**Hand-over after the visit to the restaurant and mall operator**

They want an indoor wheeled robot that shows adverts on a large portrait screen while it cruises, and carries goods to tables and shops on open shelves. It should have a friendly face. They run the robots themselves and their own fitters repair them, so wear parts and electronics must come out on site with hand tools. They would take 500 a year.

What they need:

- **Load:** three levels with 10 kg each. Every level takes a crate 340 × 260 mm and 160 mm high.
- **Screen:** 27 inch, upright, on the VESA 100 × 100 pattern that their stores use. Guests also tap answers, somewhere between 1.1 and 1.4 m above the floor.
- **Room:** aisles are 650 mm wide. It must turn round inside a 750 mm circle. Height at most 1.6 m, so that staff see over it. At most 60 kg empty, for two people to lift into a van.
- **Driving:** 1 m/s. Full, it stops within 0.6 m on a dry level floor. It climbs, stops and stands on 5 degree ramps with a full load, also when they have just been mopped. Door sills are 5 mm high.
- **Endurance:** six hours of driving on a charge, then it charges itself at a dock. Staff can change an empty battery without lifting or tipping the robot.
- **People and tables:** table tops overhang their legs, and it must notice both. If its front still touches something, the push stays below 30 N.
- **Stopping it:** anybody can stop it by hand. Without power it stays put on a ramp. One person must then be able to roll it away over a level floor, without tools.
- **Surroundings:** indoors, IP20. Drinks get spilt on the shelves and must not reach the electronics.

# The design

## What the ramp asks of the wheels

My mass budget is 50 kg, but the parts add up to an estimated 53 kg. With 30 kg of goods I reckon with 83 kg. A 5 degree ramp pulls with 83 × 9.81 × sin 5° = 71 N, and rolling takes about 12 N. Two driven wheels of 172 mm each need 83 / 2 × 0.086 = 3.6 N·m. A start at 0.4 m/s² adds 33 N and makes it 5.0 N·m. Hub motors rated 7 N·m, 18 N·m peak, cover that without a reducer; 1 m/s is 111 rpm.

## Four choices that fix the layout

| Question | Taken | Rejected | Why it loses |
|---|---|---|---|
| Driven axle | near the middle, castors at all four corners | in line with the rear castors | the bumper's corners would sweep 784 mm; now the rear tray corners sweep 637 mm |
| Load on the tyres | spring plus a share of the rear castors' load | the same spring alone | 164 N on the tyres gives 57 N of pull at a friction of 0.3; the ramp needs 83 N |
| Shelf support | one column behind the screen | four corner posts | they obstruct loading from sides and rear, and screen and head still need a mast |
| Moving a dead robot | lift the braked wheels by hand | open the brakes electrically | a flat battery cannot |

Screen and head lie forward, so the battery lies low, mostly behind the middle.

## Tyres that grip harder as the shelves fill

Each motor sits in a swing arm, with its axle 87 mm behind the pivot. A rocker above carries the rear castor and presses the arm through a link. With the castor trailing, its contact is 83 mm behind the rocker's pivot and the link 120 mm ahead, 42 mm along the arm: 83/120 × 42/87 = 0.33 of the castor's load reaches the tyre. In reverse it is only 43/120 × 42/87 = 0.17. A 112 N spring adds 112 × 105/120 × 42/87 = 47 N.

The arm's pivot is 38 mm above the floor, so driving presses the tyre down by 38/87 = 0.44 of its force. I estimate 200 N on the two tyres empty and 265 N full. Full, at a friction of 0.3, they pull 0.3 × 265 / (1 − 0.3 × 0.44) = 92 N, against 83 N, and more once the slope shifts load to the rear castors. The arms swing 7 degrees, or 10.5 mm, each way.

The axle has flats 14 mm apart, clamped between the arm and a cap 25 mm wide. Peak torque gives 18 N·m / 5.2 mm = 3.5 kN on half of the cap's flat, 97 mm², or 36 MPa on average and twice that at the edge. The cap screws' preload comes on top; their torque must be worked out to keep the arm's 6061-T6 under its 240 MPa. Two 6003 bearings carry each wheel: either can bear 3.2 kN standing, and the wheel brings about 130 N.

## Holding without power, and rolling away

A spring-applied brake of 6 N·m in each motor closes when the drive rail is dead. Together they hold 2 × 6 / 0.086 = 140 N, against 71 N.

Half a turn of a lever on the rear wall brings an eccentric pin down on the rocker's tail. The arm swings up 4.6 degrees and the tyre rises 87 × sin 4.6° = 7 mm. The pin carries about 500 N full; with its 4 mm throw that is at most 2 N·m before friction, or 33 N on the 60 mm lever.

## Seeing tables, and touching them

A lidar looks out through the gap between base and box and finds legs. A camera behind the chin looks 13 to 71 degrees down, and sees a 750 mm table's edge from about 0.1 to 1.6 m ahead. Another looks through the front panel.

The bumper floats on two springs of 7.6 N: 15 N at first touch, 24 N at the end of its 6 mm, plus the squeeze of the switches' foam pads. Its switches trip after 2.5 to 3.5 mm. Guide screws have 0.75 mm of side room and the steel beam's foot 0.5 mm in its slot, so side blows go from steel to steel.

## One column for trays, screen and head

The column is a 90 × 40 mm profile, tied at the box floor and again at the lowest shelf. Two full loads, 260 mm deep and pushed against the rear rims, bend it with 196 N × 0.263 m = 52 N·m, under 5 MPa. Its inside takes the harness; the two main ports are 30 and 33 mm wide to pass the plugs.

A tray bracket is a channel, 75 mm high at the column and tapering. A quarter of the way out its flanges are 37.5 mm high and see 98 N × 0.162 m = 16 N·m from one such load, about 17 MPa in the flanges alone.

## Pieces at 500 a year

| Pieces | Material | Process, and what it asks |
|---|---|---|
| Base plate, castor bridges, box floor | mild steel S235, 6 and 4 mm | laser, base plate also bent; threads cut in base plate and floor |
| Bumper beam and bracket, tray brackets, screen mount, stop brackets | steel DC01, 2 mm | laser and bend; one inner radius of 2 mm |
| Trays, lidar deck, box wall | aluminium 5052-H32 | laser; the wall is rolled and welded, so floor and shelf keep 1.5 mm from it |
| Swing arms, forks, rocker posts | aluminium 6061-T6 | milling; open slots, rounded inner corners |
| Rockers, lift blocks | aluminium 6061-T6 | sawn bar, drilled |
| Posts, spring seats | aluminium 6061-T6 | turning |
| Lift cams | free-cutting steel 11SMnPb30 | turning |
| Column, tray rails, screen frame | aluminium 6063-T6 | extrusion; constant section |
| Base shell | ABS | vacuum forming and routing; 1 to 1.5 degrees of draft, rubber washers for its uneven wall |
| Bumper, head halves | ABS | injection moulding; drafted ribs and bosses |
| Front panel, lamp lenses, chin window | PC | injection moulding |
| Corner guards, 12 a robot | TPU | injection moulding |
| Ears; column seal | silicone; EPDM | rubber moulding |

Bought: motors, castors of 75 mm, battery, driver, computers, displays, sensors, stop buttons with their boots, label and fan.

## Power and leads

The battery holds 25.9 V × 30 Ah = 777 Wh. Driving takes an estimated 105 W, so 0.9 × 777 / 105 = 6.7 h, with a tenth kept to reach the dock. The pack plugs itself in as it slides home. Two brass strips on the rear wall meet the dock.

Motor leads leave through the hollow axles, with slack beside the battery. One harness rises through deck and box floor and climbs inside the column. Any of three stop buttons, wired in series, drops drive and brake relays directly, without the controller. The one on the head is 1.39 m up, out of reach for children and wheelchair users, so a bracket at each edge of the screen's back carries another, 0.79 m up. Rubber boots keep drinks off their contacts.

## Building and repairing it

Drive modules, rockers, castors, battery tray, driver and power board go on the base plate. The lidar deck closes them in, then come shell, wheel lifts, battery and bumper. Box floor, column and electronics follow, then wall and lowest shelf, head, screen with its two stop buttons, and trays.

For repairs, the battery draws out to the rear after four door screws. Two screws free the front panel, with fuses, driver, power board and lidar behind it. The computers lie under the lowest shelf, the face's Android board in the head. Wheels, rear castors and bumper come off from below.

## Check against the brief

| Target | Verdict |
|---|---|
| 10 kg a level; crate | load met: 17 MPa in the tray brackets, while DC01 yields from 140; crate met, at the lowest level with 9 mm to spare: a crate 340 wide has 269 of depth between the column's seal and the guards' screw lugs, and at least 187 of height under the bracket's root |
| 27 inch, VESA 100 | met: 336 × 598 mm, so 686 mm or 27 inches across; M4 nuts 100 mm apart |
| Tapping height | met: about 1.20 to 1.33 m |
| 650 mm aisle, 750 mm circle | met: 418 and 637 mm; to be checked again on the larger base asked for below |
| 1.6 m, 60 kg | met at 1.43 m; estimated 53 kg, to be weighed with the larger base |
| 1 m/s; stop in 0.6 m | speed met: 111 rpm, where 200 W at 7 N·m allow 273; 0.5 m at 1 m/s², needing an estimated friction of 0.36, as braking unloads the rear castors; to be tested |
| 5 degree ramp, full | climbs, even wet, with an estimated 104 N against 83 N and, dry, stops from 0.5 m/s in about 0.32 m, as a friction of 0.5 gives some 103 N against 71 N; **missed** when wet: at 0.3 an estimated 74 N holds against 71 N, no reserve to stop; tyres with a friction of 0.4 on mopped floors must be found and tested, to cover this and standing after reversing, as stronger wheel springs would make the robot rear sooner |
| 5 mm sills | estimated 7 mm from rest at a friction of 0.5; to be tested |
| Six hours | 6.7 h calculated for a new pack; six need 6 × 105 / 0.9 = 700 Wh, which it no longer holds after losing a tenth: a larger pack, or when to replace it, must be worked out |
| Self-charging; battery change | contacts are there, docking to be tested; battery change met, the robot stays on its wheels |
| Legs and table tops | to be tested |
| 30 N at a touch | **missed** above 0.1 m/s at best: the travel ends before the brakes stop it; the bumper needs longer travel on softer springs, and lidar and cameras must slow the robot near obstacles to what that absorbs, both to be worked out |
| Hand stop, holding, rolling away | stop met, for standing adults at 1.39 m and for children and wheelchair users at 0.79 m, on both sides of the screen; rolling met, with both tyres 7 mm off the floor; holding met dry, with 100 N at a friction of 0.5, **missed** when wet and nose down after reversing, as the castors' share on the tyres halves: 0.3 × (164 + 101 / 2) / 1.13 + 12 = 69 N against 71 N, where a friction of 0.4 would give 85 N |
| IP20, spills | box slots are 5 mm at most and the lowest shelf is sealed; spills **missed** at the upper trays: they are not sealed at the column, where drink can run in beside the key's 2 mm lead: its 7 mm grommet must be changed for one that grips the lead; the base is open below; to be tested |
| Repairs on site | met except for the front castors and the rockers' bushes: the castors' nuts and the rockers lie under the deck, and reaching them is to be tested |

Weak spots of this small footprint, and what must change:

- About 40 N forward at the top tray lifts the rear castors of the empty robot, and sideways it is hardly steadier, with castors only 111 and 126 mm from the middle. The front castors must move forward and all four outward, shell and bumper with them, for which aisle and circle leave room; how far has to be worked out for a guest leaning on the tray from any side, and for one who strikes a stop button beside the screen.
- An emergency stop while reversing down a ramp, full, rears it by an estimated 7 degrees onto the rockers' pads. The controller therefore refuses to reverse down ramps, which need room to turn at the top. With tall goods, a start straight after reversing can do the same: the controller must make such starts gentler, at a rate to be worked out.
- With both levers up it has no brakes, so they go down again where it is parked. A label on the battery door, between the levers, says this, and that they stay down on ramps.

You will not find the larger base, the bumper's longer travel, the better tyres and the key lead's tight grommet in the model that follows. They and the controller's limits all hold up its release: until they are made and tested, the robot must not go among your guests.

design.py (build123d, millimetres) builds the pieces and their assembly, and ends with product, the parts list, where each made piece names the folder of its shop programs. Its other words: bodies: what moves as one, the first standing still; joins: how the copies of a body hold; joints: a tree, each at 0 in the pose drawn; after: joints that move first; holds_by: the pair that keeps a setting, or hand, or load; stops: copies that meet at the end of a range; loops: pins that close a linkage; followers: pushed along until they touch; rolls: how it runs on the floor; springs: their two ends; cables: drawn only; order: each copy with the way it comes from, and how far; show: about six seconds of the product at work; along: threaded on before the wire is fixed; bends: pressed aside as the other moves; carries: the load of its use; yearly: how many are made in a year; spec: the ratings, loads, sizes and flows of such a product; drives: what moves each axis; tools: tool points with their payload. Part 1 of 5:

FILE: design.py
import functools
import math
from bisect import bisect
from itertools import accumulate

from build123d import *

# Advertising and delivery robot. The front is -y, its left is +x, and the origin is on the floor under the middle of the base.

SIDES = (1, -1)  # left, right
CLEAR = {2: 2.4, 3: 3.4, 4: 4.5, 5: 5.5, 6: 6.6, 8: 9, 12: 13}  # clearance holes
PITCH = {2: 0.4, 3: 0.5, 4: 0.7, 5: 0.8, 6: 1, 8: 1.25, 10: 1.5, 12: 1.75}
SUNK = 2.24  # ISO 10642 head, times the thread
CLINCH_D = 5.4  # hole for an M4 clinch nut
SHEET_T, SHEET_R = 2, 2  # all bent brackets and their inner radius

# Base shell
SKIRT_Z, BASE_TOP = 26, 202
BASE_W, BASE_L, BASE_R, BASE_EDGE = 390, 416, 72, 8  # at its top
BASE_DRAFT, SHELL_T = 1.5, 3
BULGE_X, BULGE_Y, BULGE_L, BULGE_H, BULGE_R = 207.5, 30, 160, 130, 48  # crest of the wheel bulges
BULGE_DEPTH, BULGE_SPREAD, BULGE_BLEND, BULGE_DRAFT = 13, 28, 24, 1  # their flanks, and the lean of the crest
NOTCH_Y, NOTCH_Z = -131, 107  # the front is cut away for the bumper
SKIRT_SCREW_Y, SKIRT_SCREW_Z, BULGE_SCREW_Y, BULGE_SCREW_Z = -110, 45, 103, 38  # ahead of each wheel and behind it
SKIRT_SCREW_X = 52  # two more beside the dock contacts
SKIRT_GAP, SKIRT_WASHER = 2.5, (10, 3)  # rubber between tab and skirt takes up the scatter of the formed wall
LENS_ANGLE, LENS_R, LENS_Z = 62, 63, 191  # corner lamps
PANEL_W, PANEL_FOOT_W, PANEL_Z, PANEL_R, PANEL_BACK, PANEL_T = 296, 284, 117, 22, -174, 2
PANEL_PLAY, PANEL_BOLTS = 0.6, [(-100, -190), (100, -190)]  # the front panel comes off by two screws in the lidar gap
HATCH_W, HATCH_Y, HATCH_Z, HATCH_R = 224, -182, 124, 8  # behind it, the way to fuses, power board, driver, lidar and camera
STRIP_L, STRIP_W, STRIP_T, STRIP_PITCH, STRIP_THREAD, STRIP_ZS = 80, 12, 10, 50, 6.3, (38, 58)  # dock contacts
STRIP_PORT = 8  # a brass spacer passes here from the strip to its ring terminal, so that no plastic lies in the contact
DOOR_W, DOOR_H, DOOR_R, DOOR_T, DOOR_Y, DOOR_Z, DOOR_PLAY = 180, 106, 6, 3, 203, 130, 1  # the battery's door in the rear wall

# Bumper
BUMPER_W, BUMPER_Y, BUMPER_R, BUMPER_H, BUMPER_END = 418, -225, 92, 79, -128
BUMPER_T, BUMPER_LIP, BUMPER_SLOPE, BUMPER_EDGE, BUMPER_ARC = 2.5, 14, 18, 6, 87  # its top slopes up under the shell
LIP_RUNOUT = [(186, -168), (206, BUMPER_END)]  # the top narrows toward each end, to pass the skirt
BUMPER_TRAVEL, GATE_LAND = 6, (10, 1.8)
GUIDE_X, GUIDE_Z, GUIDE_L, GUIDE_HOLE, GUIDE_ROOM = 45, 48, 30, 6.4, 7.5  # guide screws: they carry the springs and keep the bumper on, and stay clear of the bracket sideways
RIB_PITCH, RIB_COUNT, RIB_T, RIB_H, RIB_Z, WING_RIB_Z, WING_RIB_ARC = 30, 7, 2, 52, 66, 66, 62
BEAM_Y, BEAM_W, BEAM_FOOT, BEAM_TOP = -212, 200, 34, 92  # steel beam in the bumper; it ends the travel on the base plate's nose
BEAM_SCREWS = [(side * x, 84) for x in (RIB_PITCH, 3 * RIB_PITCH) for side in SIDES]
BLADE_W, BLADE_L, BLADE_SLOT = 86, 36, (87, 2.5)  # the beam's foot runs in a slot of the bracket's front web, which takes side blows steel on steel
TONGUE_W, TONGUE_SHOULDER, TONGUE_L, TONGUE_SLOT = 24, 52, 16, (36, 2.5)  # its tongue keeps the bumper from pitching, and lets a corner give alone
FEELER_W, FEELER_REAR, FEELER_FOOT = 108, -91, 28  # bumper bracket
FEELER_WEB = BEAM_Y + GUIDE_L - SHEET_T
FEELER_SCREWS = [(side * 68, -135) for side in SIDES]
SWITCH_X, SWITCH_Y, SWITCH_PAD = 72, -190.5, (10, 6, 8)  # a switch trips after 2.5 to 3.5 mm; its foam pad takes the rest of the travel
BUMPER_COIL = dict(wire=0.9, outer=10, active_coils=10, free_length=36, fitted_length=FEELER_WEB - BEAM_Y - SHEET_T)  # 7.6 N

# Chassis
PLATE_Z, PLATE_T, PLATE_W, PLATE_L, PLATE_RS = 70, 6, 384, 408, (56, 68)  # corner radii in front and behind
PLATE_TOP = PLATE_Z + PLATE_T
TAB_WS, TAB_TIP, TAB_RELIEF = (24, 24, 24, 24, 12, 12), 10, 6  # tabs that hold the skirt: their widths, and how far they reach below the screw
TERMINAL_NOTCH = (24, 196)  # the dock terminals pass deck and plate here as the shell is lowered: width and floor
POSTS = [(side * 160, -100) for side in SIDES]
POST_D, POST_THREAD = 16, 16
GAP_POST_D, GAP_POST_AF, GAP_FLAT, GAP_STUD, GAP_NECK, GAP_THREAD = 20, 17, 10, 18, (6.2, 3), 14
DECK_Z, DECK_T, DECK_W, DECK_L, DECK_R = 186, 4, 368, 398, 61  # lidar deck
DECK_TOP = DECK_Z + DECK_T
DECK_WINDOW, DECK_WINDOW_Y = (130, 170, 20), 65
HARNESS, GROMMET_D, GROMMET_BORE = (85, -60), 30, 24
BUMPER_LEAD, LEAD_HOLE, DOCK_LEAD, DOCK_HOLE = (88, -106), 10, (-42, -74), 18
CONNECTOR, CONNECTOR_Y = (14, 30, 10), 150  # under the base plate; it joins the dock leads of the shell to the chassis
LAMP_R = 54  # from the middle of the corner
BATTERY, BATTERY_Z, GRIP, GRIP_Z = (134, 252, 102), PLATE_TOP + SHEET_T, (80, 22, 24), 36  # the pack slides out to the rear, drawn by a recessed grip
FOAM, FOAM_SQUEEZE, FOAM_Z = (100, 30, 8), 2.5, 155  # on the door; it keeps the pack on its connector
BATTERY_FRONT = DOOR_Y - FOAM[2] + FOAM_SQUEEZE - BATTERY[1]
BAY_PLAY, BAY_SIDE, BAY_FRONT_W, BAY_LIP, BAY_STUDS = 1, 26, 100, 14, (110, 190)  # battery tray
PLUG, PLUG_FLANGE, PLUG_NOSE, PLUG_PITCH, PLUG_Z, PLUG_FLOAT = (36, 16, 15), (56, 18, 3), (30, 12, 12), 46, 74, 1.5  # the pack's connector, for power and data
CONTACT_D, CONTACT_PITCH, CONTACT_OUT = 4, 7.2, 8  # its two power pins, and how far they stand out of its nose
DRIVER, DRIVER_Y, DRIVER_HOLES = (100, 80, 30), -140, (112, 50)
DRIVER_PORTS, DRIVER_PORT_Z, PORT_DEPTH = (0, -26), 14, 3
LIDAR_Y, LIDAR_D, LIDAR_H, LIDAR_PCD = -140, 56, 35, 44
CAMERA, CAMERA_Y, CAMERA_PITCH, EYE_PITCH = (80, 20, 20), -190, 45, 24

# Drive wheels and suspension
WHEEL_D, WHEEL_W, TRACK, AXLE_Y = 172, 50, 328, 5  # 6.5-inch hub motor
AXLE_Z = WHEEL_D / 2
SHAFT_D, SHAFT_AF, SHAFT_L, JOURNAL_D = 16, 14, 29, 17
DRUM_D, MAGNET_D, STATOR_D, STACK_W, SLOTS, POLES = 128, 112, 110.6, 24, 27, 30
SPIDER_Z, SPIDER_T, BRAKE_D, BRAKE_T, BRAKE_GAP = -8, 5, 62, 14, 0.3
PIVOT_Y, PIVOT_Z, SWING = -82, 38, 7  # low and ahead of the axle, so that driving presses the tyre down and braking eases it; 10.5 up and down at the wheel
ARM_X, ARM_W, ARM_R = 112, 27.5, 12
ARM_HEEL, ARM_THROAT, ARM_KNEE, ARM_CREST, ARM_TOP, ARM_BEVEL = 14, 58, 16, 48, 67, (14, 7)  # the arm climbs through the base plate
ARM_AXLE, ARM_LINK = (AXLE_Y - PIVOT_Y, AXLE_Z - PIVOT_Z), (42, 40.5)  # from the pivot
PLATE_ROOMS = [(137, -89, 100, 14), (76, -64, 40, 5)]  # for the wheel, and for arm, link and motor lead: inner edge, front, rear and corner radius
CAP_L, CAP_W, CAP_T, CAP_PITCH, CAP_GAP, CAP_THREAD = 48, 25, 10, 32, 0.5, 14
FORK_GAP, FORK_OUT, FORK_IN, FORK_W, FORK_BASE, FORK_PITCH, FORK_THREAD = 30, 10, 16, 22, 14, 12, 10.5
FORK_HOLES = [(-(FORK_GAP + FORK_OUT) / 2, 0), *(((FORK_GAP + FORK_IN) / 2, y * FORK_PITCH / 2) for y in SIDES)]
PIVOT_D, BUSH_D, LEAD_IN = 12, 14, 0.8
SEAT_D, SEAT_T, SPIGOT_D, SPIGOT_FIT, SPIGOT_TIP, SPIGOT_L = 32, 3, 23, 5, 17, 15  # spring seats
SEAT_THREAD, PAD_D, PAD_H, BUMP_POST_L = 13, 16, 5, 39  # the rocker meets the post's pad halfway through the wheel's drop, and squeezes it over the rest

# Castors and rockers. A rocker carries a rear castor and presses that side's swing arm through a link, so that the tyre gets a third of the castor's load
FRONT_CASTOR, REAR_CASTOR_Y = (126, -154), 143  # as far out as they can swivel in bumper and skirt
CASTOR_ROOMS, CASTOR_ROOM_SHIFT = (43, 51), 4  # radii of their openings in the base plate; the rear ones lie further back, where the rocker swings them
BRIDGE_R, BRIDGE_ANGLES, BRIDGE_EDGE, BRIDGE_UP = 53, (10, 105, 225), 9, 20  # a front castor hangs in a plate on three spacers
SPACER_D, SPACER_L = 25, 20  # between a rear castor and its rocker
ROCKER_W, ROCKER_Y, ROCKER_Z, ROCKER_NOSE, ROCKER_TAIL = 25, 80, 128.5, -52, 171  # square bar: its pivot and its two ends
ROCKER_X, ROCKER_TOP = ARM_X - ARM_W / 2 + ROCKER_W / 2, ROCKER_Z + ROCKER_W / 2
ROCKER_POST, ROCKER_WINDOW, ROCKER_POST_PITCH, PIN_PRESS = (50, 20), (27.5, 44, 6), 28, 0.03
LINK_Y, LINK_Z = PIVOT_Y + ARM_LINK[0], PIVOT_Z + ARM_LINK[1]
LINK_L, LINK_W, LINK_T, LINK_PIN, LINK_BORE, LINK_GAP = ROCKER_Z - LINK_Z, 24, 8, 10, 12, 1.25
SPRING_Y, SPRING_Z, BUMP_Y = -25, ROCKER_TOP + SEAT_T, 126
WHEEL_COIL = dict(wire=2.8, outer=30, active_coils=5, free_length=57, fitted_length=DECK_Z - SEAT_T - SPRING_Z)  # 112 N; 47 N at the tyre

# Wheel lifts. Half a turn of a lever on the rear wall presses a rocker's tail down and lifts that drive wheel off the floor, to push the robot without power
LIFT_Y, LIFT_Z, LIFT_SWING = 188, 147, 4.6  # the middle of the cam, and how far it turns the swing arm
BLOCK_IN, BLOCK_OUT, BLOCK_T, BLOCK_H = 37, 19, 2 * (DOOR_Y - LIFT_Y), 60  # the cam's block under the deck, which also takes the door's screws
BLOCK_POST, BLOCK_BOLT, BLOCK_THREAD, BLOCK_DOOR, DOOR_BOLT_ZS, DOOR_THREAD = -18, 8, 13.5, -30, (135, 175), 10.5  # its holes, outboard from the cam
CAM_D, CAM_PLAY, CAM_OUT, CAM_PORT, CAM_GROOVE, CAM_DIMPLE = 24, 0.07, 31, 29, (20, 8.2), 3.5  # the detent's nose stands in the groove and keeps the cam in
CAM_THROW, CAM_PIN, CAM_PIN_DEEP, DETENT_GAP = 4, (8, 24), 10, 0.3
LEVER_L, LEVER_W, LEVER_T, LEVER_TAB, LEVER_PITCH, LEVER_THREAD = 60, 16, 4, 12, 12, 9.5
LIFT_LABEL = (100, 40, 0.3)  # on the battery's door, between the levers

# Body box
BOX_Z, RIM_Z, BOX_W, BOX_L, BOX_R, WALL_T = 228, 410, 390, 420, 52, 3
FLOOR_T, BOX_PLAY = 4, 1.5  # floor and low shelf stay this far from the wall, which is rolled and welded to +-1
FLOOR_TOP = BOX_Z + FLOOR_T
RIM_H, RIM_UP, SHELF_T = 20, 10, 3  # a rim's height, what stands above the shelf, and the shelf
SHELF_TOP = RIM_Z - RIM_UP
BOX_POSTS = [(side * x, y) for x, y in ((178, -128), (178, 128), (112, 193)) for side in SIDES]
GAP_POST_H = BOX_Z - DECK_TOP
BOX_POST_D, BOX_POST_THREAD = 12, 11
SEAL_D, SEAL_LEG, SEAL_SQUEEZE = 7, (2, 10), 1.5  # P-profile under the low shelf's edge
BOOT_LAP, BOOT_T, BOOT_GRIP = 9, 2.5, 0.7  # rubber seal round the column and in the low shelf's notch
CLIP, CLIP_T, CLIP_HOLE, CLIP_HOLE_D, CLIP_WASHER, CLIP_YS = 20, 3, 12, 6.5, (4.3, 12, 1.6), (-70, 90)  # the wide holes take up 1.25 each way
INLET_X, BUTTON_X, INLET_Z = 28, 58, 290  # charging socket and power button in the rear wall
VENT_L, VENT_W, VENT_PITCH, VENT_COUNT, VENT_X, VENT_Z = 40, 4, 9, 9, 70, 345
COMPUTER, COMPUTER_AT, COMPUTER_HOLES = (110, 130, 44), (-112, 44), (70, 144)
COMPUTER_PORTS, COMPUTER_PORT_Z = dict(supply=-45, chin=-27, network=-9, link=9, camera=27, lidar=45), 18
COMPUTER_REAR_PORTS = dict(player=9, sound=27)
PLAYER, PLAYER_AT, PLAYER_HOLES = (100, 70), (0, 125), (92, 62)
SPEAKER, SPEAKER_AT, SPEAKER_PITCH = (84, 42, 21), (105, -168), 94
FAN_AT = (108, 150)
PCB_T, STANDOFF = 1.6, 10
POWER_BOARD, POWER_BOARD_AT, POWER_BOARD_HOLES, POWER_BOARD_UP = (150, 100), (0, -138), (140, 90), 50
POWER_FUSE = (-6, 21)
POWER_PLUGS = dict(battery=(0, 40), drive=(-54, -28), button=(-58, 40), dock=(-42, 40), inlet=(-26, 40), trunk=(50, 40), stop=(21, 40), brakes=(-69, -12))
CONTROL_BOARD, CONTROL_BOARD_AT, CONTROL_BOARD_HOLES = (110, 80), (118, 25), (100, 70)
CONTROL_PLUGS = dict(trunk=(-34, -32), stop=(-11, -34), can=(9, -34), bumper_left=(32, -34), bumper_right=(40, -34), lamp_left=(49, -22), lamp_right=(49, -10), battery=(22, -34),
                     button=(-48, -14), key=(-48, 2), side_stops=(-48, 10), link=(-48, 18), head=(-34, 32), computer=(-14, 32), player=(6, 32), fan=(26, 32))

# Column and trays
COLUMN_W, COLUMN_D, COLUMN_R, COLUMN_Y, COLUMN_TOP = 90, 40, 8, -116, 1035
COLUMN_SIDE, COLUMN_WALL, COLUMN_RIB = 8, 4, 26
COLUMN_BACK = COLUMN_Y + COLUMN_D / 2
COLUMN_PORT_Z, KEY_PORT, SCREEN_PORT_Z, RIB_PORT_D, NOTCH_PLAY = 314, (20, 950), 760, 33, 0.5  # cable holes, each wide enough for its plug, and the room round the column in a shelf
BRACKET_H, BRACKET_TIP, BRACKET_EAR, BRACKET_HOLES = 75, 16, 34, (18, 62)
TRAY_BRACKET_L, FOOT_BRACKET_L, BRACKET_X = 320, 150, 30
TRAY_STUD_YS, FOOT_SCREW_YS = (-70, 190), (-75, 35)
TRAY_REAR, MID_TRAY, TOP_TRAY = 280, (675, -123), (991, -101)  # rim height and front edge
RAIL_T, RAIL_LEDGE, RAIL_LEDGE_T = 3, 12, 2
EDGE_BREAK = 0.6  # on the rails and the screen's frame, where hands touch
GUARD_L, GUARD_PROUD, GUARD_TOP, GUARD_H, GUARD_HOLE_R, GUARD_LUG = 60, 1.5, 6.5, 21, 41, 2.5
GUARD_PLAY, GUARD_SEAT = 1, (58, 3.3)  # round a guard in the box wall; length and inset of the low shelf's corners, on which the guards rest
KEY_L, KEY_H, KEY_T, KEY_Y = 30, 15, 1.5, 93

# Advertising screen
SCREEN_W, SCREEN_H, SCREEN_T, SCREEN_LEAN, SCREEN_FOOT = 374, 641, 18, 5, (-211, 413)
SCREEN_AREA, SCREEN_GLASS_T, FRAME_LIP, FRAME_R = (336, 598), 3, 1.5, 3
FRAME_W, FRAME_WALL, FRAME_FLANGE, FRAME_SCREW = 8.5, 2.5, 4, 5.5
LCD, LCD_HOLES = (356, 615, 10), (200, 400)
LCD_SOCKET, LCD_WINDOW = (30, 14, 8), (48, 40)  # the panel's eDP socket stands through a window in the back, inside the mount
VESA, VESA_UP = 100, 378  # VESA 100 x 100, M4, twice over; its middle above the screen's foot
MOUNT_W, MOUNT_L, MOUNT_FLANGE, MOUNT_ZS = 76, 224, 58, (700, 810, 870)
STAY_UP, STAY_EDGE, STAY_FLAT_Z, STAY_ZS = 18, 9, 452, (468, 486)  # holds the screen's foot
SIDE_STOP_X, SIDE_STOP_BACK, SIDE_STOP_LEGS, SIDE_STOP_SCREW, SIDE_STOP_PITCH = 176, 18, (34, 32), 24, 44  # a stop button beside each edge of the screen, for children and wheelchair users
STOP_BOOT_T, STOP_BOOT_L = 1.5, 38  # keeps drinks off its contacts

# Head: x across, y up from its middle, z forward from the seam
HEAD_Z, HEAD_T = 1263, 2.5
FACE_Z, FACE_LEAN, FACE_OVAL, FACE_FULL, FACE_GLASS_T = 49.5, 10, (137.5, 117), 2.5, 2
TOUCH_AREA, TOUCH = (216, 135), (229, 149, 5.5)
HEAD_ROWS = [  # height, half width; depth and fullness of the front
    (-228, 45, 20, 6, 20, 6), (-205, 45, 20, 6, 20, 6), (-186, 46, 20.5, 6, 20, 6), (-168, 49, 22, 5.6, 20, 6),
    (-154, 55, 26, 5, 20, 6), (-143, 62, 31.5, 4.4, 21, 6), (-134, 71, 39, 3.8, 23, 5.5), (-128, 78, 48, 3.3, 25, 5),
    (-124, 83, 60, 2.8, 27, 4.6), (-120, 89, 67.5, 3.1, 29, 4.4), (-112, 100, 69.5, 4.7, 31.5, 4.4), (-104, 111, 69, 6.3, 33, 4.6),
    (-92, 124.5, 67.5, 7.3, 34.5, 5), (-76, 138, 65.5, 7.8, 35.5, 5.5), (-55, 147.5, 62, 8.6, 36, 6), (-30, 151.5, 58, 9.2, 36, 6.5),
    (0, 152, 52.5, 9.3, 36, 6.5), (30, 151, 47, 8.4, 36, 6.5), (55, 147, 42.5, 7.2, 36, 6), (76, 138.5, 38.5, 6.2, 35, 5.5),
    (92, 126.5, 35, 5.5, 33.5, 5), (103, 113.5, 32.5, 4.8, 31, 4.6), (111, 100, 30.5, 4, 28, 4), (117, 84, 28.5, 3.2, 24, 3.4),
    (121, 67, 24, 2.7, 18.5, 2.9), (123.5, 49, 15.5, 2.4, 12, 2.5), (125, 26, 3, 2.2, 3, 2.2)]
SLIT_L, SLIT_H, SLIT_Y = 88, 8, -131
CHIN_WINDOW, CHIN_Z, CHIN_SLOPE = (96, 26, 1.6), 39, 55
EAR_OUTLINE = [(121, 90), (121, 120), (118, 141), (110, 160), (97, 169), (82, 164), (66, 149), (52, 131), (42, 114)]
EAR_BEHIND, EAR_T, EAR_EDGE = 15, 8, 3  # behind the face, thickness, edge radius
EAR_TAB, EAR_NOTCH = 24, 14.5
SHELL_BOSSES = [(side * x, y) for x, y in ((74, 90), (125, -28)) for side in SIDES]
SPINE_BOSSES = [(side * x, y) for x, y in ((22, -205), (28, 90)) for side in SIDES]
BOSS_D, INSERT_D, INSERT_L, WELL_D = 10, 5, 8, 8.4
SPINE_Z, SPINE_T, SPINE_W, SPINE_FOOT, SPINE_TOP = -12, 4, 64, -274, 98  # head bracket
SPINE_SCREWS = [(side * 22, y) for y in (-264, -240) for side in SIDES]
NAPE_Y, SPINE_PORT_Y = -182, 35
POD_W, POD_H, POD_R, POD_EDGE, POD_DRAFT = 48, 76, 10, 6, 1.5  # behind the crown; the stop button stands on it, so that a blow goes down the column
POD_TOP, POD_ROOT, POD_DEPTH, STOP_BEHIND = 105, 20, 62, 44
TIE_HOLES = [(side * x, -162) for x in (10, 22) for side in SIDES]  # for the ties that carry the harness
ANDROID, ANDROID_Y, ANDROID_HOLES = (100, 74), -52, (92, 66)
CHIN_PITCH, CHIN_UP, CHIN_FOOT_Y, CHIN_EDGE = 56, 25, -136, 6  # the chin camera's bracket
CHIN_LENS, CHIN_TILT, CHIN_DEEP = (-126.5, 35), 42, 15  # it sees from 13 to 71 degrees down: a table's edge from 0.1 to 1.6 m ahead

# Bought units
CASTOR_D = 75  # wheel diameter
CASTOR_W = 25  # tread width
CASTOR_H = 96  # from the floor to the head's top
CASTOR_OFF = 20  # axle behind the swivel axis
CASTOR_HEAD = 44  # swivel head diameter
CASTOR_CUP = 7  # height of the head's fixed cup, with its hexagon
CASTOR_HEX = (30, 4)  # hexagon, across flats and high
CASTOR_T = 2.5  # fork sheet thickness
CASTOR_STEM = 12  # thread of the stem, and diameter of the king pin
CASTOR_STEM_L = 40  # stem length above the head
CASTOR_HUB = 29  # room between the fork's legs
CASTOR_AXLE = 8  # axle diameter
DETENT_D = 8  # ball plunger's thread
DETENT_L = 18  # body length
DETENT_BALL = 4.5  # ball diameter
DETENT_STROKE = 1.5  # the ball stands out as far
STOP_D = 16  # threaded body in the hole
STOP_COLLAR = 20  # collar diameter
STOP_COLLAR_H = 5  # collar height
STOP_HEAD = 30  # mushroom head diameter
STOP_HEAD_H = 14  # head height
STOP_RISE = 27  # head's top above the panel
STOP_TRAVEL = 4  # travel to the latch
STOP_PANEL = HEAD_T  # panel thickness that it is drawn for
STOP_MAX_PANEL = 3.5  # thickest panel
STOP_NUT = 20  # fixing ring diameter
STOP_NUT_H = 4  # fixing ring height
STOP_DEEP = 28  # depth behind the panel's front, without the tabs
STOP_BLOCK_W = 8.8  # width of one contact block
STOP_BLOCK_L = 17.8  # length of the contact blocks
STOP_BLOCKS = 2  # contact blocks side by side
STOP_TERM_W = 2.8  # push-on tab's width
STOP_TERM_T = 0.5  # push-on tab's thickness
STOP_TERM_L = 6  # push-on tab's length
SWITCH_HX = -8.6  # lever's hinge along x
SWITCH_HY = 7.6  # lever's hinge above the mounting holes
SWITCH_REACH = 16  # lever's length from its hinge
SWITCH_LIFT = 12.5  # lever's slope at rest
SWITCH_WIDE = 3.6  # lever width
SWITCH_L = 19.8  # case length
SWITCH_H = 10.2  # case height
SWITCH_T = 6.4  # case thickness
SWITCH_BELOW = 2.9  # mounting holes above the case's foot
SWITCH_PITCH = 9.5  # between the mounting holes
SWITCH_HOLE = 2.35  # mounting hole
SWITCH_PX = -2.5  # plunger from the middle, along x
SWITCH_PD = 2  # plunger diameter
SWITCH_TX = [-8, 0.8, 8]  # terminals along x
SWITCH_TERM_W = 3.2  # terminal width
SWITCH_TERM_L = 6.4  # terminal length
SWITCH_TERM_T = 0.5  # terminal thickness
SWITCH_EYE = 1.6  # hole in the terminal
FAN_S = 60  # side of the square frame
FAN_T = 15  # depth of the frame
FAN_P = 50  # pitch of the four screw holes
FAN_HOLE = 4.3  # screw hole
FAN_FL = 7.5  # thickness of each of the two flanges
FAN_BORE = 57  # air duct's inner diameter
FAN_HUB = 29  # rotor hub's diameter
FAN_BLADES = 7  # blades
FAN_ARMS = 3  # struts that hold the motor
FAN_ARM = 2.4  # depth of the struts
FAN_WIRE = 1.2  # lead's outer diameter
SOCKET_PIN = 2.45  # centre pin
SOCKET_MOUTH = 6.3  # opening for the plug
SOCKET_FLANGE = 13.8  # flange diameter
SOCKET_FLANGE_H = 2  # flange height
SOCKET_NECK = 12  # major diameter of the neck's thread
SOCKET_FLATS = 11  # across the neck's two flats
SOCKET_LEN = 14  # neck length behind the panel's front
SOCKET_DEEP = 10  # depth that the plug enters
SOCKET_PANEL = WALL_T  # panel thickness as drawn
SOCKET_NUT = 14  # nut, across flats
SOCKET_NUT_H = 4.3  # nut height
SOCKET_TAGS = [[0, 0], [0, -4], [0, 4]]  # solder tags, as [x, y]: centre pin, sleeve, switch
SOCKET_TAG = [2.2, 0.4, 4.5]  # tag: width, thickness, length
POWER_BARREL = 19  # barrel thread, major diameter
POWER_HEAD = 22  # head diameter
POWER_HEAD_H = 2  # head height
POWER_BUTTON = 14.5  # button diameter
POWER_RAISE = 0.3  # how far the button stands above the head
POWER_TRAVEL = 2.5  # button travel
POWER_THREAD_L = 16  # threaded length behind the panel's front
POWER_DEPTH = 30  # depth behind the panel's front, without the tabs
POWER_TABS = [[-4.75, 0], [0, 0], [4.75, 0]]  # tabs' places, x and y
POWER_TAB_L = 7  # tab length
POWER_NUT = 22  # nut across flats
POWER_PANEL = WALL_T  # panel thickness for which the nut is drawn

SCREWS = {  # standard, thread, length; those that go into metal, and the shoulder screws, are set with medium threadlocker
    "Castor screw": ("ISO4762", 6, 35), "Post screw": ("ISO7380", 8, 16), "Fork screw": ("ISO7380", 5, 14), "Cap screw": ("ISO4762", 6, 20),
    "Rocker seat screw": ("ISO7380", 5, 35), "Deck seat screw": ("ISO7380", 5, 16), "Door screw": ("ISO7380", 5, 12), "Driver screw": ("ISO7380", 4, 8),
    "Lever screw": ("ISO7380", 5, 12), "Connector screw": ("ISO7380", 3, 6),
    "Board screw": ("ISO7380", 3, 6), "Sensor screw": ("ISO7380", 3, 8), "Skirt screw": ("ISO10642", 4, 12), "Strip screw": ("ISO7380", 3, 8),
    "Switch screw": ("ISO4762", 2, 8), "Bumper bracket screw": ("ISO7380", 5, 8), "Beam screw": ("ISO7380", 5, 10), "Floor screw": ("ISO7380", 4, 10), "Clip screw": ("ISO7380", 4, 10),
    "Unit screw": ("ISO7380", 3, 6), "Fan screw": ("ISO4762", 4, 20), "Column screw": ("ISO7380", 5, 10), "Front panel screw": ("ISO7380", 3, 8),
    "Shelf screw": ("ISO10642", 4, 10), "Guard screw": ("ISO7380", 3, 6), "Frame screw": ("ISO7380", 3, 6), "Panel screw": ("ISO7380", 3, 6),
    "Mount screw": ("ISO7380", 5, 10), "VESA screw": ("ISO7380", 4, 6), "Spine screw": ("ISO7380", 4, 8), "Face screw": ("ISO10642", 4, 12),
    "Head screw": ("ISO7380", 4, 10), "Nape screw": ("ISO10642", 4, 8), "Terminal screw": ("ISO7380", 3, 5), "Camera screw": ("ISO7380", 3, 6)}
GROMMETS = {  # hole, bore, panel
    "Grommet": (GROMMET_D, GROMMET_BORE, DECK_T), "Lead grommet": (LEAD_HOLE, 7, PLATE_T), "Dock grommet": (DOCK_HOLE, 14, PLATE_T),
    "Screen grommet": (GROMMET_D, GROMMET_BORE, SHEET_T), "Key grommet": (LEAD_HOLE, 7, COLUMN_WALL), "Tray grommet": (LEAD_HOLE, 7, SHEET_T)}

UP, DOWN = (Align.CENTER, Align.CENTER, Align.MIN), (Align.CENTER, Align.CENTER, Align.MAX)


def sin(degrees):
    return math.sin(math.radians(degrees))


def cos(degrees):
    return math.cos(math.radians(degrees))


def tan(degrees):
    return math.tan(math.radians(degrees))


def grid(middle, pitch):
    """The four holes of a rectangular pattern."""
    return [(middle[0] + i * pitch[0] / 2, middle[1] + j * pitch[1] / 2) for j in SIDES for i in SIDES]


def flare(z):
    """How far the base shell stands out at this height, beyond its top."""
    return (BASE_TOP - z) * tan(BASE_DRAFT)


def side_wall(side, y, z):
    return Plane((side * (BASE_W / 2 + flare(z)), y, z), (0, side, 0), (side * cos(BASE_DRAFT), 0, sin(BASE_DRAFT)))


def crest(side, y, z):
    """On a wheel bulge."""
    return Plane((side * (BULGE_X - (z - SKIRT_Z) * tan(BULGE_DRAFT)), y, z), (0, side, 0), (side * cos(BULGE_DRAFT), 0, sin(BULGE_DRAFT)))


def rear_wall(x, z):
    return Plane((x, BASE_L / 2 + flare(z), z), (-1, 0, 0), (0, cos(BASE_DRAFT), sin(BASE_DRAFT)))


def lamp_corner(side, r=0, z=0):
    """In a front corner of the base, r from its middle, with x pointing at the middle of the lens."""
    return Location((side * (BASE_W / 2 - BASE_R), BASE_R - BASE_L / 2, z), (0, 0, 90 - side * (90 + LENS_ANGLE / 2))) * Pos(r, 0, 0)


def guard_corners(front, rear):
    """The middles of a shelf's four corners, each with x and y pointing outward."""
    x = BOX_W / 2 - BOX_R
    return [Location(at, (0, 0, 90 * k)) for k, at in enumerate([(x, rear - BOX_R, 0), (-x, rear - BOX_R, 0), (-x, front + BOX_R, 0), (x, front + BOX_R, 0)])]


def guard_holes(front, rear):
    return [corner * Pos(GUARD_HOLE_R * cos(45), GUARD_HOLE_R * sin(45)) for corner in guard_corners(front, rear)]


SKIRT_SCREWS = [*(side_wall(side, SKIRT_SCREW_Y, SKIRT_SCREW_Z) for side in SIDES), *(rear_wall(side * SKIRT_SCREW_X, SKIRT_SCREW_Z) for side in SIDES),
                *(crest(side, BULGE_SCREW_Y, BULGE_SCREW_Z) for side in SIDES)]
STRIP_SCREWS = [rear_wall(side * STRIP_PITCH / 2, z) for z in STRIP_ZS for side in SIDES]
SPRINGS, BUMP_POSTS, ROCKER_POSTS, REAR_CASTORS = ([(side * ROCKER_X, y) for side in SIDES] for y in (SPRING_Y, BUMP_Y, ROCKER_Y, REAR_CASTOR_Y))
LIFT_POSTS, LIFT_BOLTS = ([(side * (ROCKER_X + x), LIFT_Y) for side in SIDES] for x in (BLOCK_POST, BLOCK_BOLT))
GAP_POSTS = POSTS + ROCKER_POSTS + LIFT_POSTS
SHELL_OPENINGS = [(LIDAR_D + 4, (0, LIDAR_Y)), (GROMMET_D + 10, HARNESS), *((GAP_POST_D + 4, at) for at in GAP_POSTS)]
DOORWAY, CAM_PORTS = (DOOR_W + 2 * DOOR_PLAY, DOOR_H + 2 * DOOR_PLAY, DOOR_R + DOOR_PLAY), [(side * ROCKER_X, LIFT_Z) for side in SIDES]
DOOR_BOLTS = [(side * (ROCKER_X + BLOCK_DOOR), z) for side in SIDES for z in DOOR_BOLT_ZS]
FRONT_CASTORS, BRIDGE_FEET = [(side * FRONT_CASTOR[0], FRONT_CASTOR[1]) for side in SIDES], [(BRIDGE_R * cos(a), BRIDGE_R * sin(a)) for a in BRIDGE_ANGLES]
CASTOR_BOLTS = [(side * (FRONT_CASTOR[0] + x), FRONT_CASTOR[1] + y) for side in SIDES for x, y in BRIDGE_FEET]
ROCKER_BOLTS = [(x + end * ROCKER_POST_PITCH / 2, y) for x, y in ROCKER_POSTS for end in SIDES]
FORK_BOLTS = [(side * (ARM_X - x), PIVOT_Y + y) for side in SIDES for x, y in FORK_HOLES]
GUIDES = [(side * GUIDE_X, GUIDE_Z) for side in SIDES]
BAY_BOLTS = grid((0, BATTERY_FRONT + BATTERY[1] / 2), BAY_STUDS)
LIDAR_BOLTS = [(LIDAR_PCD / 2 * cos(a), LIDAR_Y + LIDAR_PCD / 2 * sin(a)) for a in (30, 150, 270)]
CAMERA_BOLTS = [(side * CAMERA_PITCH / 2, CAMERA_Y) for side in SIDES]
CLIP_BOLTS = [(side * (BOX_W / 2 - WALL_T - CLIP_HOLE), y) for side in SIDES for y in CLIP_YS]
SPEAKER_BOLTS = [(side * SPEAKER_AT[0] + end * SPEAKER_PITCH / 2, SPEAKER_AT[1]) for side in SIDES for end in SIDES]
FOOT_BOLTS = [(side * BRACKET_X, y) for y in FOOT_SCREW_YS for side in SIDES]
TRAY_STUDS = [(side * BRACKET_X, y) for y in TRAY_STUD_YS for side in SIDES]
SWITCH_BOLTS = [(side * SWITCH_X + end * SWITCH_PITCH / 2, SWITCH_Y) for side in SIDES for end in SIDES]
FRAME_SIDE_HOLES, FRAME_END_HOLES = (-295, -100, 100, 295), (-100, 100)
FRAME_BOLTS = [*((side * (SCREEN_W / 2 - FRAME_SCREW), SCREEN_H / 2 + y) for side in SIDES for y in FRAME_SIDE_HOLES),
               *((x, y) for y in (FRAME_SCREW, SCREEN_H - FRAME_SCREW) for x in FRAME_END_HOLES)]
VESA_BOLTS = [(side * VESA / 2, VESA_UP + k * VESA) for k in (-1, 0, 1) for side in SIDES]
STAY_BOLTS = [(side * VESA / 2, STAY_UP) for side in SIDES]
SIDE_STOP_BOLTS = [(side * (SIDE_STOP_X - SIDE_STOP_SCREW), VESA_UP + end * SIDE_STOP_PITCH / 2) for side in SIDES for end in SIDES]
HEAD_STANDOFFS, CHIN_STANDOFFS = grid((0, ANDROID_Y), ANDROID_HOLES), [(side * CHIN_PITCH / 2, CHIN_FOOT_Y) for side in SIDES]
CHIN_BOLTS = [(side * CHIN_PITCH / 2, 0) for side in SIDES]
SHELF_UNDER = [rim - RIM_UP - SHELF_T for rim in (RIM_Z, MID_TRAY[0], TOP_TRAY[0])]
COLUMN_SCREW_ZS = [*(FLOOR_TOP + h for h in BRACKET_HOLES), *(z - h for z in SHELF_UNDER for h in BRACKET_HOLES)]
COLUMN_REAR_HOLES = [*((CLEAR[4], x, HEAD_Z + y) for x, y in SPINE_SCREWS), (GROMMET_D, 0, COLUMN_PORT_Z), (LEAD_HOLE, *KEY_PORT)]

SCREEN = Plane((0, *SCREEN_FOOT), (1, 0, 0), (0, -cos(SCREEN_LEAN), sin(SCREEN_LEAN)))  # on the glass, at the middle of its foot
SCREEN_BACK = SCREEN.offset(-SCREEN_T)
SCREEN_PORT = (SCREEN_PORT_Z - SCREEN_BACK.origin.Z) / cos(SCREEN_LEAN)
HEAD = Plane((0, COLUMN_Y, HEAD_Z), (1, 0, 0), (0, -1, 0))
FACE = Plane((0, 0, FACE_Z), (1, 0, 0), (0, sin(FACE_LEAN), cos(FACE_LEAN)))  # in the head
CHIN_CAMERA = Plane((0, *CHIN_LENS), (1, 0, 0), (0, -sin(CHIN_TILT), cos(CHIN_TILT))).offset(-CHIN_DEEP)  # its back, in the head
STOP_SEAT = Plane((0, POD_TOP - (STOP_BEHIND - POD_ROOT) * tan(POD_DRAFT), STOP_BEHIND), (1, 0, 0), (0, cos(POD_DRAFT), sin(POD_DRAFT)))  # in the head's back
HEAD_HALF, HEAD_DEPTH = max(row[1] for row in HEAD_ROWS), max(row[4] for row in HEAD_ROWS)


# Features that several pieces share

def fold(sheet, x0, x1, angle, t=SHEET_T, r=SHEET_R):
    """A bend along the x axis of the sheet's underside, from x0 to x1; a positive angle folds up. Gives the underside of the flange beyond it."""
    axis = Axis(sheet.from_local_coords((0, 0, t + r if angle > 0 else -r)), sheet.x_dir * math.copysign(1, angle))
    revolve(Face(Wire.make_polygon([sheet.from_local_coords(p) for p in ((x0, 0, 0), (x1, 0, 0), (x1, 0, t), (x0, 0, t))])), axis, abs(angle))
    return Plane(Vertex(sheet.origin).rotate(axis, abs(angle)).center(), sheet.x_dir, sheet.z_dir.rotate(Axis((0, 0, 0), axis.direction), abs(angle)))


def flange(sheet, outline, t=SHEET_T):
    """A flat of that outline on the sheet's underside."""
    extrude(Face(Wire.make_polygon([sheet.from_local_coords(p) for p in outline])), t, dir=sheet.z_dir)


def mirrored(half):
    """The whole outline, from its half at +x."""
    return [*half, *((-x, y) for x, y in reversed(half))]


def across(points, y, way=1):
    """At these (x, z) in the upright plane at y, with z to the rear, or to the front."""
    return [Plane((x, y, z), z_dir=(0, way, 0)).location for x, z in points]


def strip(sheet, x0, x1, length, t=SHEET_T):
    """A straight flat from x0 to x1. Gives the sheet at its far end."""
    flange(sheet, [(x0, 0), (x1, 0), (x1, length), (x0, length)], t)
    return Plane(sheet.origin + sheet.y_dir * length, sheet.x_dir, sheet.z_dir)


def drilled(d, depth):
    """A blind hole down from z = 0, with the drill's point."""
    with BuildPart() as hole:
        Cylinder(d / 2, depth, align=DOWN)
        with Locations((0, 0, -depth)):
            Cone(0, d / 2, d / 2 / tan(59), align=DOWN)
    return hole.part


def tapped(d, length):
    """A blind thread down from z = 0, drilled three pitches deeper."""
    with BuildPart() as hole:
        Cylinder(d / 2, length, align=DOWN)
        add(drilled(round(d - PITCH[d], 1), length + 3 * PITCH[d]))
    return hole.part


def oval(a, b, full):
    """A rounded oval between ellipse (2) and rectangle."""
    reach = lambda t: (abs(cos(t)) ** full + abs(sin(t)) ** full) ** (-1 / full)
    return Face(Wire([Edge.make_spline([(a * reach(t) * cos(t), b * reach(t) * sin(t)) for t in range(0, 360, 10)], periodic=True)]))


# Base shell and bumper

@functools.cache
def base_body(inset=0.0, foot=SKIRT_Z, bulges=True):
    """The base as a solid, inset from its skin and running down to foot."""
    grow = flare(foot) - inset
    with BuildPart() as body:
        with BuildSketch(Plane.XY.offset(foot)):
            RectangleRounded(BASE_W + 2 * grow, BASE_L + 2 * grow, BASE_R + grow)
        extrude(amount=BASE_TOP - inset - foot, taper=BASE_DRAFT)
        fillet(body.edges().group_by(Axis.Z)[-1], BASE_EDGE - inset)
        for side in SIDES if bulges else ():
            for depth, spread in ((0, 0), (BULGE_DEPTH, BULGE_SPREAD)):
                spread -= inset * BULGE_DEPTH / BULGE_SPREAD / 2
                with BuildSketch(Plane((side * (BULGE_X - depth - inset), BULGE_Y, SKIRT_Z), (0, side, 0), (side * cos(BULGE_DRAFT), 0, sin(BULGE_DRAFT)))):
                    RectangleRounded(BULGE_L + 2 * spread, 2 * (BULGE_H + spread), BULGE_R + spread)
            loft(ruled=True)
        split(bisect_by=Plane.XY.offset(foot))
        for outer in (True, False) if bulges else ():
            flanks = [face for face in body.faces() if face.geom_type == GeomType.BSPLINE and abs(face.normal_at().X) < cos(20)]
            walls = [face for face in body.faces().filter_by(GeomType.PLANE) if abs(face.normal_at().X) > cos(2) and (abs(face.center().X) > BULGE_X - inset - 4) == outer]
            fillet([edge for wall in walls for edge in wall.edges() if any(edge in flank.edges() for flank in flanks)], BULGE_BLEND + (-inset if outer else inset))
    return body.part


def make_base_shell():
    with BuildPart() as shell:
        add(base_body())
        add(base_body(SHELL_T, SKIRT_Z - 1), mode=Mode.SUBTRACT)
        with BuildSketch(Plane.XY.offset(BASE_TOP)):
            for d, at in SHELL_OPENINGS:
                with Locations(at):
                    Circle(d / 2)
            with Locations((0, LIDAR_Y)):  # the lidar draws out to the front
                Rectangle(SHELL_OPENINGS[0][0], LIDAR_Y - HATCH_Y + 1, align=(Align.CENTER, Align.MAX))
        extrude(amount=-2 * SHELL_T, mode=Mode.SUBTRACT)
        for side in SIDES:  # seats of the lamp lenses
            add(lamp_corner(side) * lens_seat(), mode=Mode.SUBTRACT)
        with Locations((0, NOTCH_Y, NOTCH_Z)):
            Box(BUMPER_W, BASE_L / 2, NOTCH_Z, align=(Align.CENTER, Align.MAX, Align.MAX), mode=Mode.SUBTRACT)
        with BuildSketch(Plane.XY.offset(HATCH_Z)):
            with Locations((0, HATCH_Y)):
                RectangleRounded(HATCH_W, 60, HATCH_R, align=(Align.CENTER, Align.MAX))
        extrude(amount=BASE_TOP, mode=Mode.SUBTRACT)
        with Locations(*[wall.offset(1) for wall in SKIRT_SCREWS]):
            CounterSinkHole(CLEAR[4] / 2, SUNK * 2 + 1, 2 * SHELL_T, 90)
        with Locations(*STRIP_SCREWS):
            Hole(CLEAR[3] / 2, 2 * SHELL_T)
        with Locations(*[rear_wall(0, z) for z in STRIP_ZS]):
            Hole(STRIP_PORT / 2, 2 * SHELL_T)
        with BuildSketch(Plane.XZ.offset(-DOOR_Y)):  # for the battery's door and the wheel lifts
            with Locations((0, DOOR_Z)):
                RectangleRounded(*DOORWAY)
            with Locations(*CAM_PORTS):
                Circle(CAM_PORT / 2)
        extrude(amount=-4 * SHELL_T, mode=Mode.SUBTRACT)
    return shell.part


def make_battery_door():
    with BuildPart() as door:
        with BuildSketch():
            RectangleRounded(DOOR_W, DOOR_H, DOOR_R)
            with Locations(*[(x, z - DOOR_Z) for x, z in DOOR_BOLTS]):
                Circle(CLEAR[5] / 2, mode=Mode.SUBTRACT)
        extrude(amount=DOOR_T)
    return door.part


def lens_seat():
    with BuildPart() as seat:
        with BuildSketch(Plane.XZ.rotated((0, 0, -LENS_ANGLE / 2))):
            with Locations((LENS_R, LENS_Z)):
                Rectangle(20, 20, align=Align.MIN)
        revolve(axis=Axis.Z, revolution_arc=LENS_ANGLE)
    return seat.part


def make_lamp_lens():
    """Carries the shell's own section round the corner. Origin: the corner's middle, level with the seat."""
    high = BASE_TOP - LENS_Z
    with BuildPart() as lens:
        with BuildSketch(Plane.XZ.rotated((0, 0, 0.1 - LENS_ANGLE / 2))) as section:
            for inset, mode in ((0, Mode.ADD), (SHELL_T, Mode.SUBTRACT)):
                with BuildSketch(mode=mode) as skin:
                    Polygon((LENS_R + 0.1, 0), (BASE_R - inset + flare(LENS_Z), 0), (BASE_R - inset, high - inset), (LENS_R + 0.1, high - inset), align=None)
                    fillet(skin.vertices().group_by(Axis.Y)[-1].sort_by(Axis.X)[-1], BASE_EDGE - inset)
        revolve(axis=Axis.Z, revolution_arc=LENS_ANGLE - 0.2)
        for side in SIDES:  # draft on the ends
            split(bisect_by=Plane((0, 0, 0), z_dir=Vector(0, -side, -tan(1)).rotate(Axis.Z, side * (LENS_ANGLE / 2 - 0.15))))
        fillet([edge for edge in lens.edges().filter_by(lambda e: abs(e.tangent_at().Z) > 0.9) if math.hypot(edge.center().X, edge.center().Y) < LENS_R + 1], 1.6)  # clears the cutter's corners
    return lens.part


PANEL_TOP = BASE_TOP + PANEL_PLAY + PANEL_T


def make_front_panel():
    """Smoked window over the base camera and the service opening; it wraps over the top edge into the lidar gap. Origin: the robot's."""
    with BuildPart() as panel:
        with BuildSketch(Plane.XZ.offset(-PANEL_BACK)) as outline:
            Polygon((-PANEL_FOOT_W / 2, PANEL_Z), (PANEL_FOOT_W / 2, PANEL_Z), (PANEL_W / 2, BASE_TOP + 5), (-PANEL_W / 2, BASE_TOP + 5), align=None)
            fillet(outline.vertices().group_by(Axis.Y)[0], PANEL_R)
        extrude(amount=50)
        add(base_body(-PANEL_PLAY - PANEL_T, bulges=False), mode=Mode.INTERSECT)
        add(base_body(-PANEL_PLAY, bulges=False), mode=Mode.SUBTRACT)
        with Locations(*[(x, y, DECK_TOP + STANDOFF) for x, y in PANEL_BOLTS]):  # bosses that stand on the deck's spacers
            Cone(3.3, 3.4, PANEL_TOP - DECK_TOP - STANDOFF - 1, align=UP)
            Cone(CLEAR[3] / 2 + 0.1, CLEAR[3] / 2, PANEL_TOP - DECK_TOP - STANDOFF, align=UP, mode=Mode.SUBTRACT)
    return panel.part


def bumper_band(section, arc=BUMPER_ARC):
    """That section, given as (outward, up), run along the bumper's front and round both corners; after the full arc, back to its ends."""
    x, y = BUMPER_W / 2 - BUMPER_R, BUMPER_Y + BUMPER_R
    with BuildPart() as band:
        start = Plane((0, BUMPER_Y, SKIRT_Z), (0, -1, 0), (-1, 0, 0)) * section
        extrude(start, x, dir=(1, 0, 0))
        corner = Pos(x, 0, 0) * start
        revolve(corner, Axis((x, y, 0), (0, 0, 1)), arc)
        if arc == BUMPER_ARC:
            extrude(corner.rotate(Axis((x, y, 0), (0, 0, 1)), arc), BUMPER_END - y + BUMPER_R * cos(arc), dir=(cos(arc), sin(arc), 0))
        mirror(about=Plane.YZ)
    return band.part


def lip_runout():
    """The room that the bumper's top leaves at both ends."""
    with BuildPart() as room:
        with BuildSketch():
            Polygon(*mirrored([*LIP_RUNOUT, (LIP_RUNOUT[1][0], NOTCH_Y + 10)]), align=None)
        extrude(amount=BASE_TOP)
    return room.part


BUMPER_EAVE = BUMPER_H - BUMPER_LIP * tan(BUMPER_SLOPE)

def make_bumper():
    """Origin: the robot's. It leaves its mould toward the front."""
    inside, thick, deep = BUMPER_Y + BUMPER_T, BUMPER_T / cos(BUMPER_SLOPE), BEAM_Y - BUMPER_Y
    corners = [(0, BUMPER_EAVE), (-BUMPER_T, BUMPER_EAVE + BUMPER_T * tan(BUMPER_SLOPE) - thick)]
    with BuildSketch() as section:
        Polygon((0, -1), corners[0], (-BUMPER_LIP, BUMPER_H), (-BUMPER_LIP, BUMPER_H - thick), corners[1], (-BUMPER_T, -1), align=None)
        for corner, r in zip(corners, (BUMPER_EDGE, BUMPER_EDGE - BUMPER_T)):
            fillet(section.vertices().sort_by_distance(corner)[0], r)
    with BuildSketch() as rib:  # stiffens the wings
        with Locations((-(deep + 1) / 2, WING_RIB_Z - SKIRT_Z)):
            Trapezoid(RIB_T, deep - 1, 88, rotation=90)
    with BuildPart() as bumper:
        add(bumper_band(section.face()))
        add(lip_runout(), mode=Mode.SUBTRACT)
        add(bumper_band(rib.face(), WING_RIB_ARC))
        split(bisect_by=Plane((0, BUMPER_Y, SKIRT_Z + 0.5), z_dir=(0, tan(0.6), 1)))
        with Locations((0, inside, SKIRT_Z - 0.5)):  # where the gate is cut off
            Box(*GATE_LAND, 2, align=(Align.CENTER, Align.MAX, Align.MIN))
        with BuildSketch(Plane((0, inside - 1, RIB_Z), (1, 0, 0), (0, 1, 0))):  # ribs that bear on the beam
            with GridLocations(RIB_PITCH, 0, RIB_COUNT, 1):
                Rectangle(RIB_T, RIB_H)
        extrude(amount=BEAM_Y - inside + 1, taper=1)
        with Locations(*across(GUIDES + BEAM_SCREWS, BEAM_Y)):  # bosses for the inserts
            Cone(5.7, 5.5, BEAM_Y - inside + 1, align=DOWN)
            Hole(3, 10)
    return bumper.part


def make_bumper_beam():
    """Backs the bumper, takes its springs and presses the switches. Origin: the robot's."""
    bend, half = SHEET_T + SHEET_R, FEELER_W / 2
    shoulder, high = BEAM_Y + bend - (FEELER_REAR - SHEET_T - BUMPER_TRAVEL), BEAM_TOP - BEAM_FOOT - bend
    root = Plane((0, BEAM_Y + bend, BEAM_FOOT), (-1, 0, 0), (0, 0, 1))
    with BuildPart() as beam:
        flange(root, mirrored([(half, 0), (half, -6), (BLADE_W / 2, -12), (BLADE_W / 2, -BLADE_L), (TONGUE_SHOULDER / 2, shoulder), (TONGUE_W / 2, shoulder),
                               (TONGUE_W / 2, shoulder - TONGUE_L + 3), (TONGUE_W / 2 - 3, shoulder - TONGUE_L)]))
        flange(fold(root, -half, half, 90), mirrored([(half, 0), (half, 6), (BEAM_W / 2, 26), (BEAM_W / 2, high)]))
        for d, holes in ((GUIDE_HOLE, GUIDES), (CLEAR[5], BEAM_SCREWS)):
            with Locations(*across(holes, BEAM_Y, -1)):
                Hole(d / 2, 2 * SHEET_T)
    return beam.part


def make_bumper_bracket():
    """Hangs under the base plate's nose: its front web guides the beam's foot, its rear web the tongue. Origin: the middle of the base, level with its underside."""
    half, bend, drop = FEELER_W / 2, SHEET_T + SHEET_R, PLATE_Z - SHEET_T
    front, rear, ear, (x, y) = FEELER_WEB + bend, FEELER_REAR - bend, SWITCH_X + 12, FEELER_SCREWS[0]
    with BuildPart() as bracket:
        flange(Plane.XY, mirrored([(half, front), (half, front + 3), (half + 4, front + 3), (half + 4, SWITCH_Y - 5), (ear, SWITCH_Y - 5), (ear, front + 4),
                                   (x + 8, front + 16), (x + 8, y + 10), (half, rear - 6), (half, rear)]))
        strip(fold(Plane((0, front, 0), (-1, 0, 0), (0, 0, 1)), -half, half, -90), -half, half, drop - SHEET_R - FEELER_FOOT)
        strip(fold(Plane((0, rear, 0), (1, 0, 0), (0, 0, 1)), -half, half, -90), -half, half, drop - SHEET_R - FEELER_FOOT)
        with Locations(*FEELER_SCREWS):
            Hole(CLEAR[5] / 2, 2 * SHEET_T)
        with Locations(*SWITCH_BOLTS):
            Hole(1, 2 * SHEET_T)
        for d, web in ((GUIDE_ROOM, FEELER_WEB), (12, FEELER_REAR)):  # the guide screws and their key go in through the rear web
            with Locations(*across([(x, z - drop) for x, z in GUIDES], web)):
                Hole(d / 2, 2 * SHEET_T)
        with BuildSketch(Plane((0, FEELER_REAR, BEAM_FOOT + SHEET_T / 2 - drop), (1, 0, 0), (0, -1, 0))):
            SlotOverall(*TONGUE_SLOT)
        with BuildSketch(Plane((0, FEELER_WEB + SHEET_T, BEAM_FOOT + SHEET_T / 2 - drop), (1, 0, 0), (0, -1, 0))):
            Rectangle(*BLADE_SLOT)
        extrude(amount=SHEET_T, mode=Mode.SUBTRACT)
    return bracket.part


def make_charging_strip():
    with BuildPart() as bar:
        with BuildSketch(Plane.YZ):
            with Locations((0, STRIP_T / 2)):
                RectangleRounded(STRIP_W, STRIP_T, 2)
        extrude(amount=STRIP_L / 2, both=True)
        with Locations(*[Plane((k * STRIP_PITCH / 2, 0, 0), z_dir=(0, 0, -1)) for k in (-1, 0, 1)]):
            add(tapped(3, STRIP_THREAD), mode=Mode.SUBTRACT)
    return bar.part


# Chassis

def make_base_plate():
    tabs = []  # the underside of the plate where each tab's bend starts, and the tab's width, angle and length
    for wall, wide in zip(SKIRT_SCREWS, TAB_WS):
        out, turn = Vector(wall.z_dir.X, wall.z_dir.Y).normalized(), wall.z_dir.get_angle(Vector(0, 0, 1))
        screw = wall.origin - wall.z_dir * (SHELL_T + SKIRT_GAP)
        drop = PLATE_Z - PLATE_T - screw.Z
        root = screw - out * (2 * PLATE_T / sin(turn) + drop / tan(turn))
        tabs.append((Plane((root.X, root.Y, 0), out.cross(Vector(0, 0, 1)), (0, 0, 1)), wide, turn, drop + TAB_TIP))
    with BuildPart() as plate:
        with BuildSketch() as outline:
            Rectangle(PLATE_W, PLATE_L)
            for end, r in zip((0, -1), PLATE_RS):
                fillet(outline.vertices().group_by(Axis.Y)[end], r)
            for x, front, rear, r in [*PLATE_ROOMS, (tabs[0][0].origin.X - 3, SKIRT_SCREW_Y + TAB_WS[0] / 2, AXLE_Y, 5)]:  # the last joins a tab's relief to the wheel's room
                with Locations(*[(side * PLATE_W / 2, (front + rear) / 2) for side in SIDES]):
                    RectangleRounded(PLATE_W - 2 * x, rear - front, r, mode=Mode.SUBTRACT)
            for tab, wide, turn, length in tabs:
                with Locations(tab.location * Pos(0, -3)):
                    Rectangle(wide + 2 * TAB_RELIEF, 30, align=(Align.CENTER, Align.MIN), mode=Mode.SUBTRACT)
                    Rectangle(wide, 3, align=(Align.CENTER, Align.MIN))
            for r, holes in ((CASTOR_ROOMS[0], FRONT_CASTORS), (CASTOR_ROOMS[1], [(x, y + CASTOR_ROOM_SHIFT) for x, y in REAR_CASTORS]),
                             (LEAD_HOLE / 2, [(side * BUMPER_LEAD[0], BUMPER_LEAD[1]) for side in SIDES]), (DOCK_HOLE / 2, [DOCK_LEAD])):
                with Locations(*holes):
                    Circle(r, mode=Mode.SUBTRACT)
            with Locations((0, TERMINAL_NOTCH[1])):
                RectangleRounded(TERMINAL_NOTCH[0], 20, 3, align=(Align.CENTER, Align.MIN), mode=Mode.SUBTRACT)
        extrude(amount=PLATE_T)
        for tab, wide, turn, length in tabs:
            strip(fold(tab, -wide / 2, wide / 2, -turn, PLATE_T, PLATE_T), -wide / 2, wide / 2, length, PLATE_T)
        for d, holes in ((CLEAR[8], POSTS + ROCKER_BOLTS), (CLEAR[5], FORK_BOLTS + BAY_BOLTS), (6, CASTOR_BOLTS), (5, FEELER_SCREWS),
                         (4, grid((0, DRIVER_Y), DRIVER_HOLES)), (3, grid(POWER_BOARD_AT, POWER_BOARD_HOLES))):
            with Locations(*holes):
                Cylinder(d / 2, PLATE_T, align=UP, mode=Mode.SUBTRACT)
        with Locations(*[Pos(0, 0, -PLATE_Z) * wall.location for wall in SKIRT_SCREWS]):
            Hole(2, SHELL_T + SKIRT_GAP + PLATE_T + 1)
    return plate.part


def make_battery_tray():
    """Guides the pack in from the rear; its front wall carries the connector, and the lip holds the pack down. Origin: under the middle of the pack's front, on the base plate."""
    flat, half, start, end = BATTERY[0] / 2 + BAY_PLAY - SHEET_R, BAY_FRONT_W / 2, 4 * SHEET_R, BATTERY[1] - SHEET_R
    with BuildPart() as tray:
        flange(Plane.XY, mirrored([(half, SHEET_R), (half, start), (flat, start), (flat, end)]))
        strip(fold(Plane((flat, 0, 0), (0, -1, 0), (0, 0, 1)), -end, -start, 90), -end, -start, BAY_SIDE)
        mirror(about=Plane.YZ)
        wall = strip(fold(Plane((0, SHEET_R, 0), (-1, 0, 0), (0, 0, 1)), -half, half, 90), -half, half, BATTERY[2] + BAY_PLAY - 2 * SHEET_R)
        strip(fold(wall, -half, half, 90), -half, half, BAY_LIP)
        with BuildSketch(Plane((0, 0, SHEET_T + PLUG_Z), (1, 0, 0), (0, -1, 0))):
            RectangleRounded(PLUG_NOSE[0] + 2 * PLUG_FLOAT, PLUG_NOSE[1] + 2 * PLUG_FLOAT, 2)
            with GridLocations(PLUG_PITCH, 0, 2, 1):
                Circle(1.5)
        extrude(amount=SHEET_T, mode=Mode.SUBTRACT)
        with Locations(*grid((0, BATTERY[1] / 2), BAY_STUDS)):  # for the clinch studs, whose heads lie flush
            Hole(2.5, 2 * SHEET_T)
    return tray.part


def make_castor_bridge():
    """Origin: the castor's axis. Turned over, it serves the other side."""
    with BuildPart() as bridge:
        with BuildSketch():
            Polygon(*BRIDGE_FEET, align=None)
            offset(amount=BRIDGE_EDGE)
            Circle(CLEAR[CASTOR_STEM] / 2, mode=Mode.SUBTRACT)
            with Locations(*BRIDGE_FEET):
                Circle(CLEAR[6] / 2, mode=Mode.SUBTRACT)
        extrude(amount=PLATE_T)
    return bridge.part
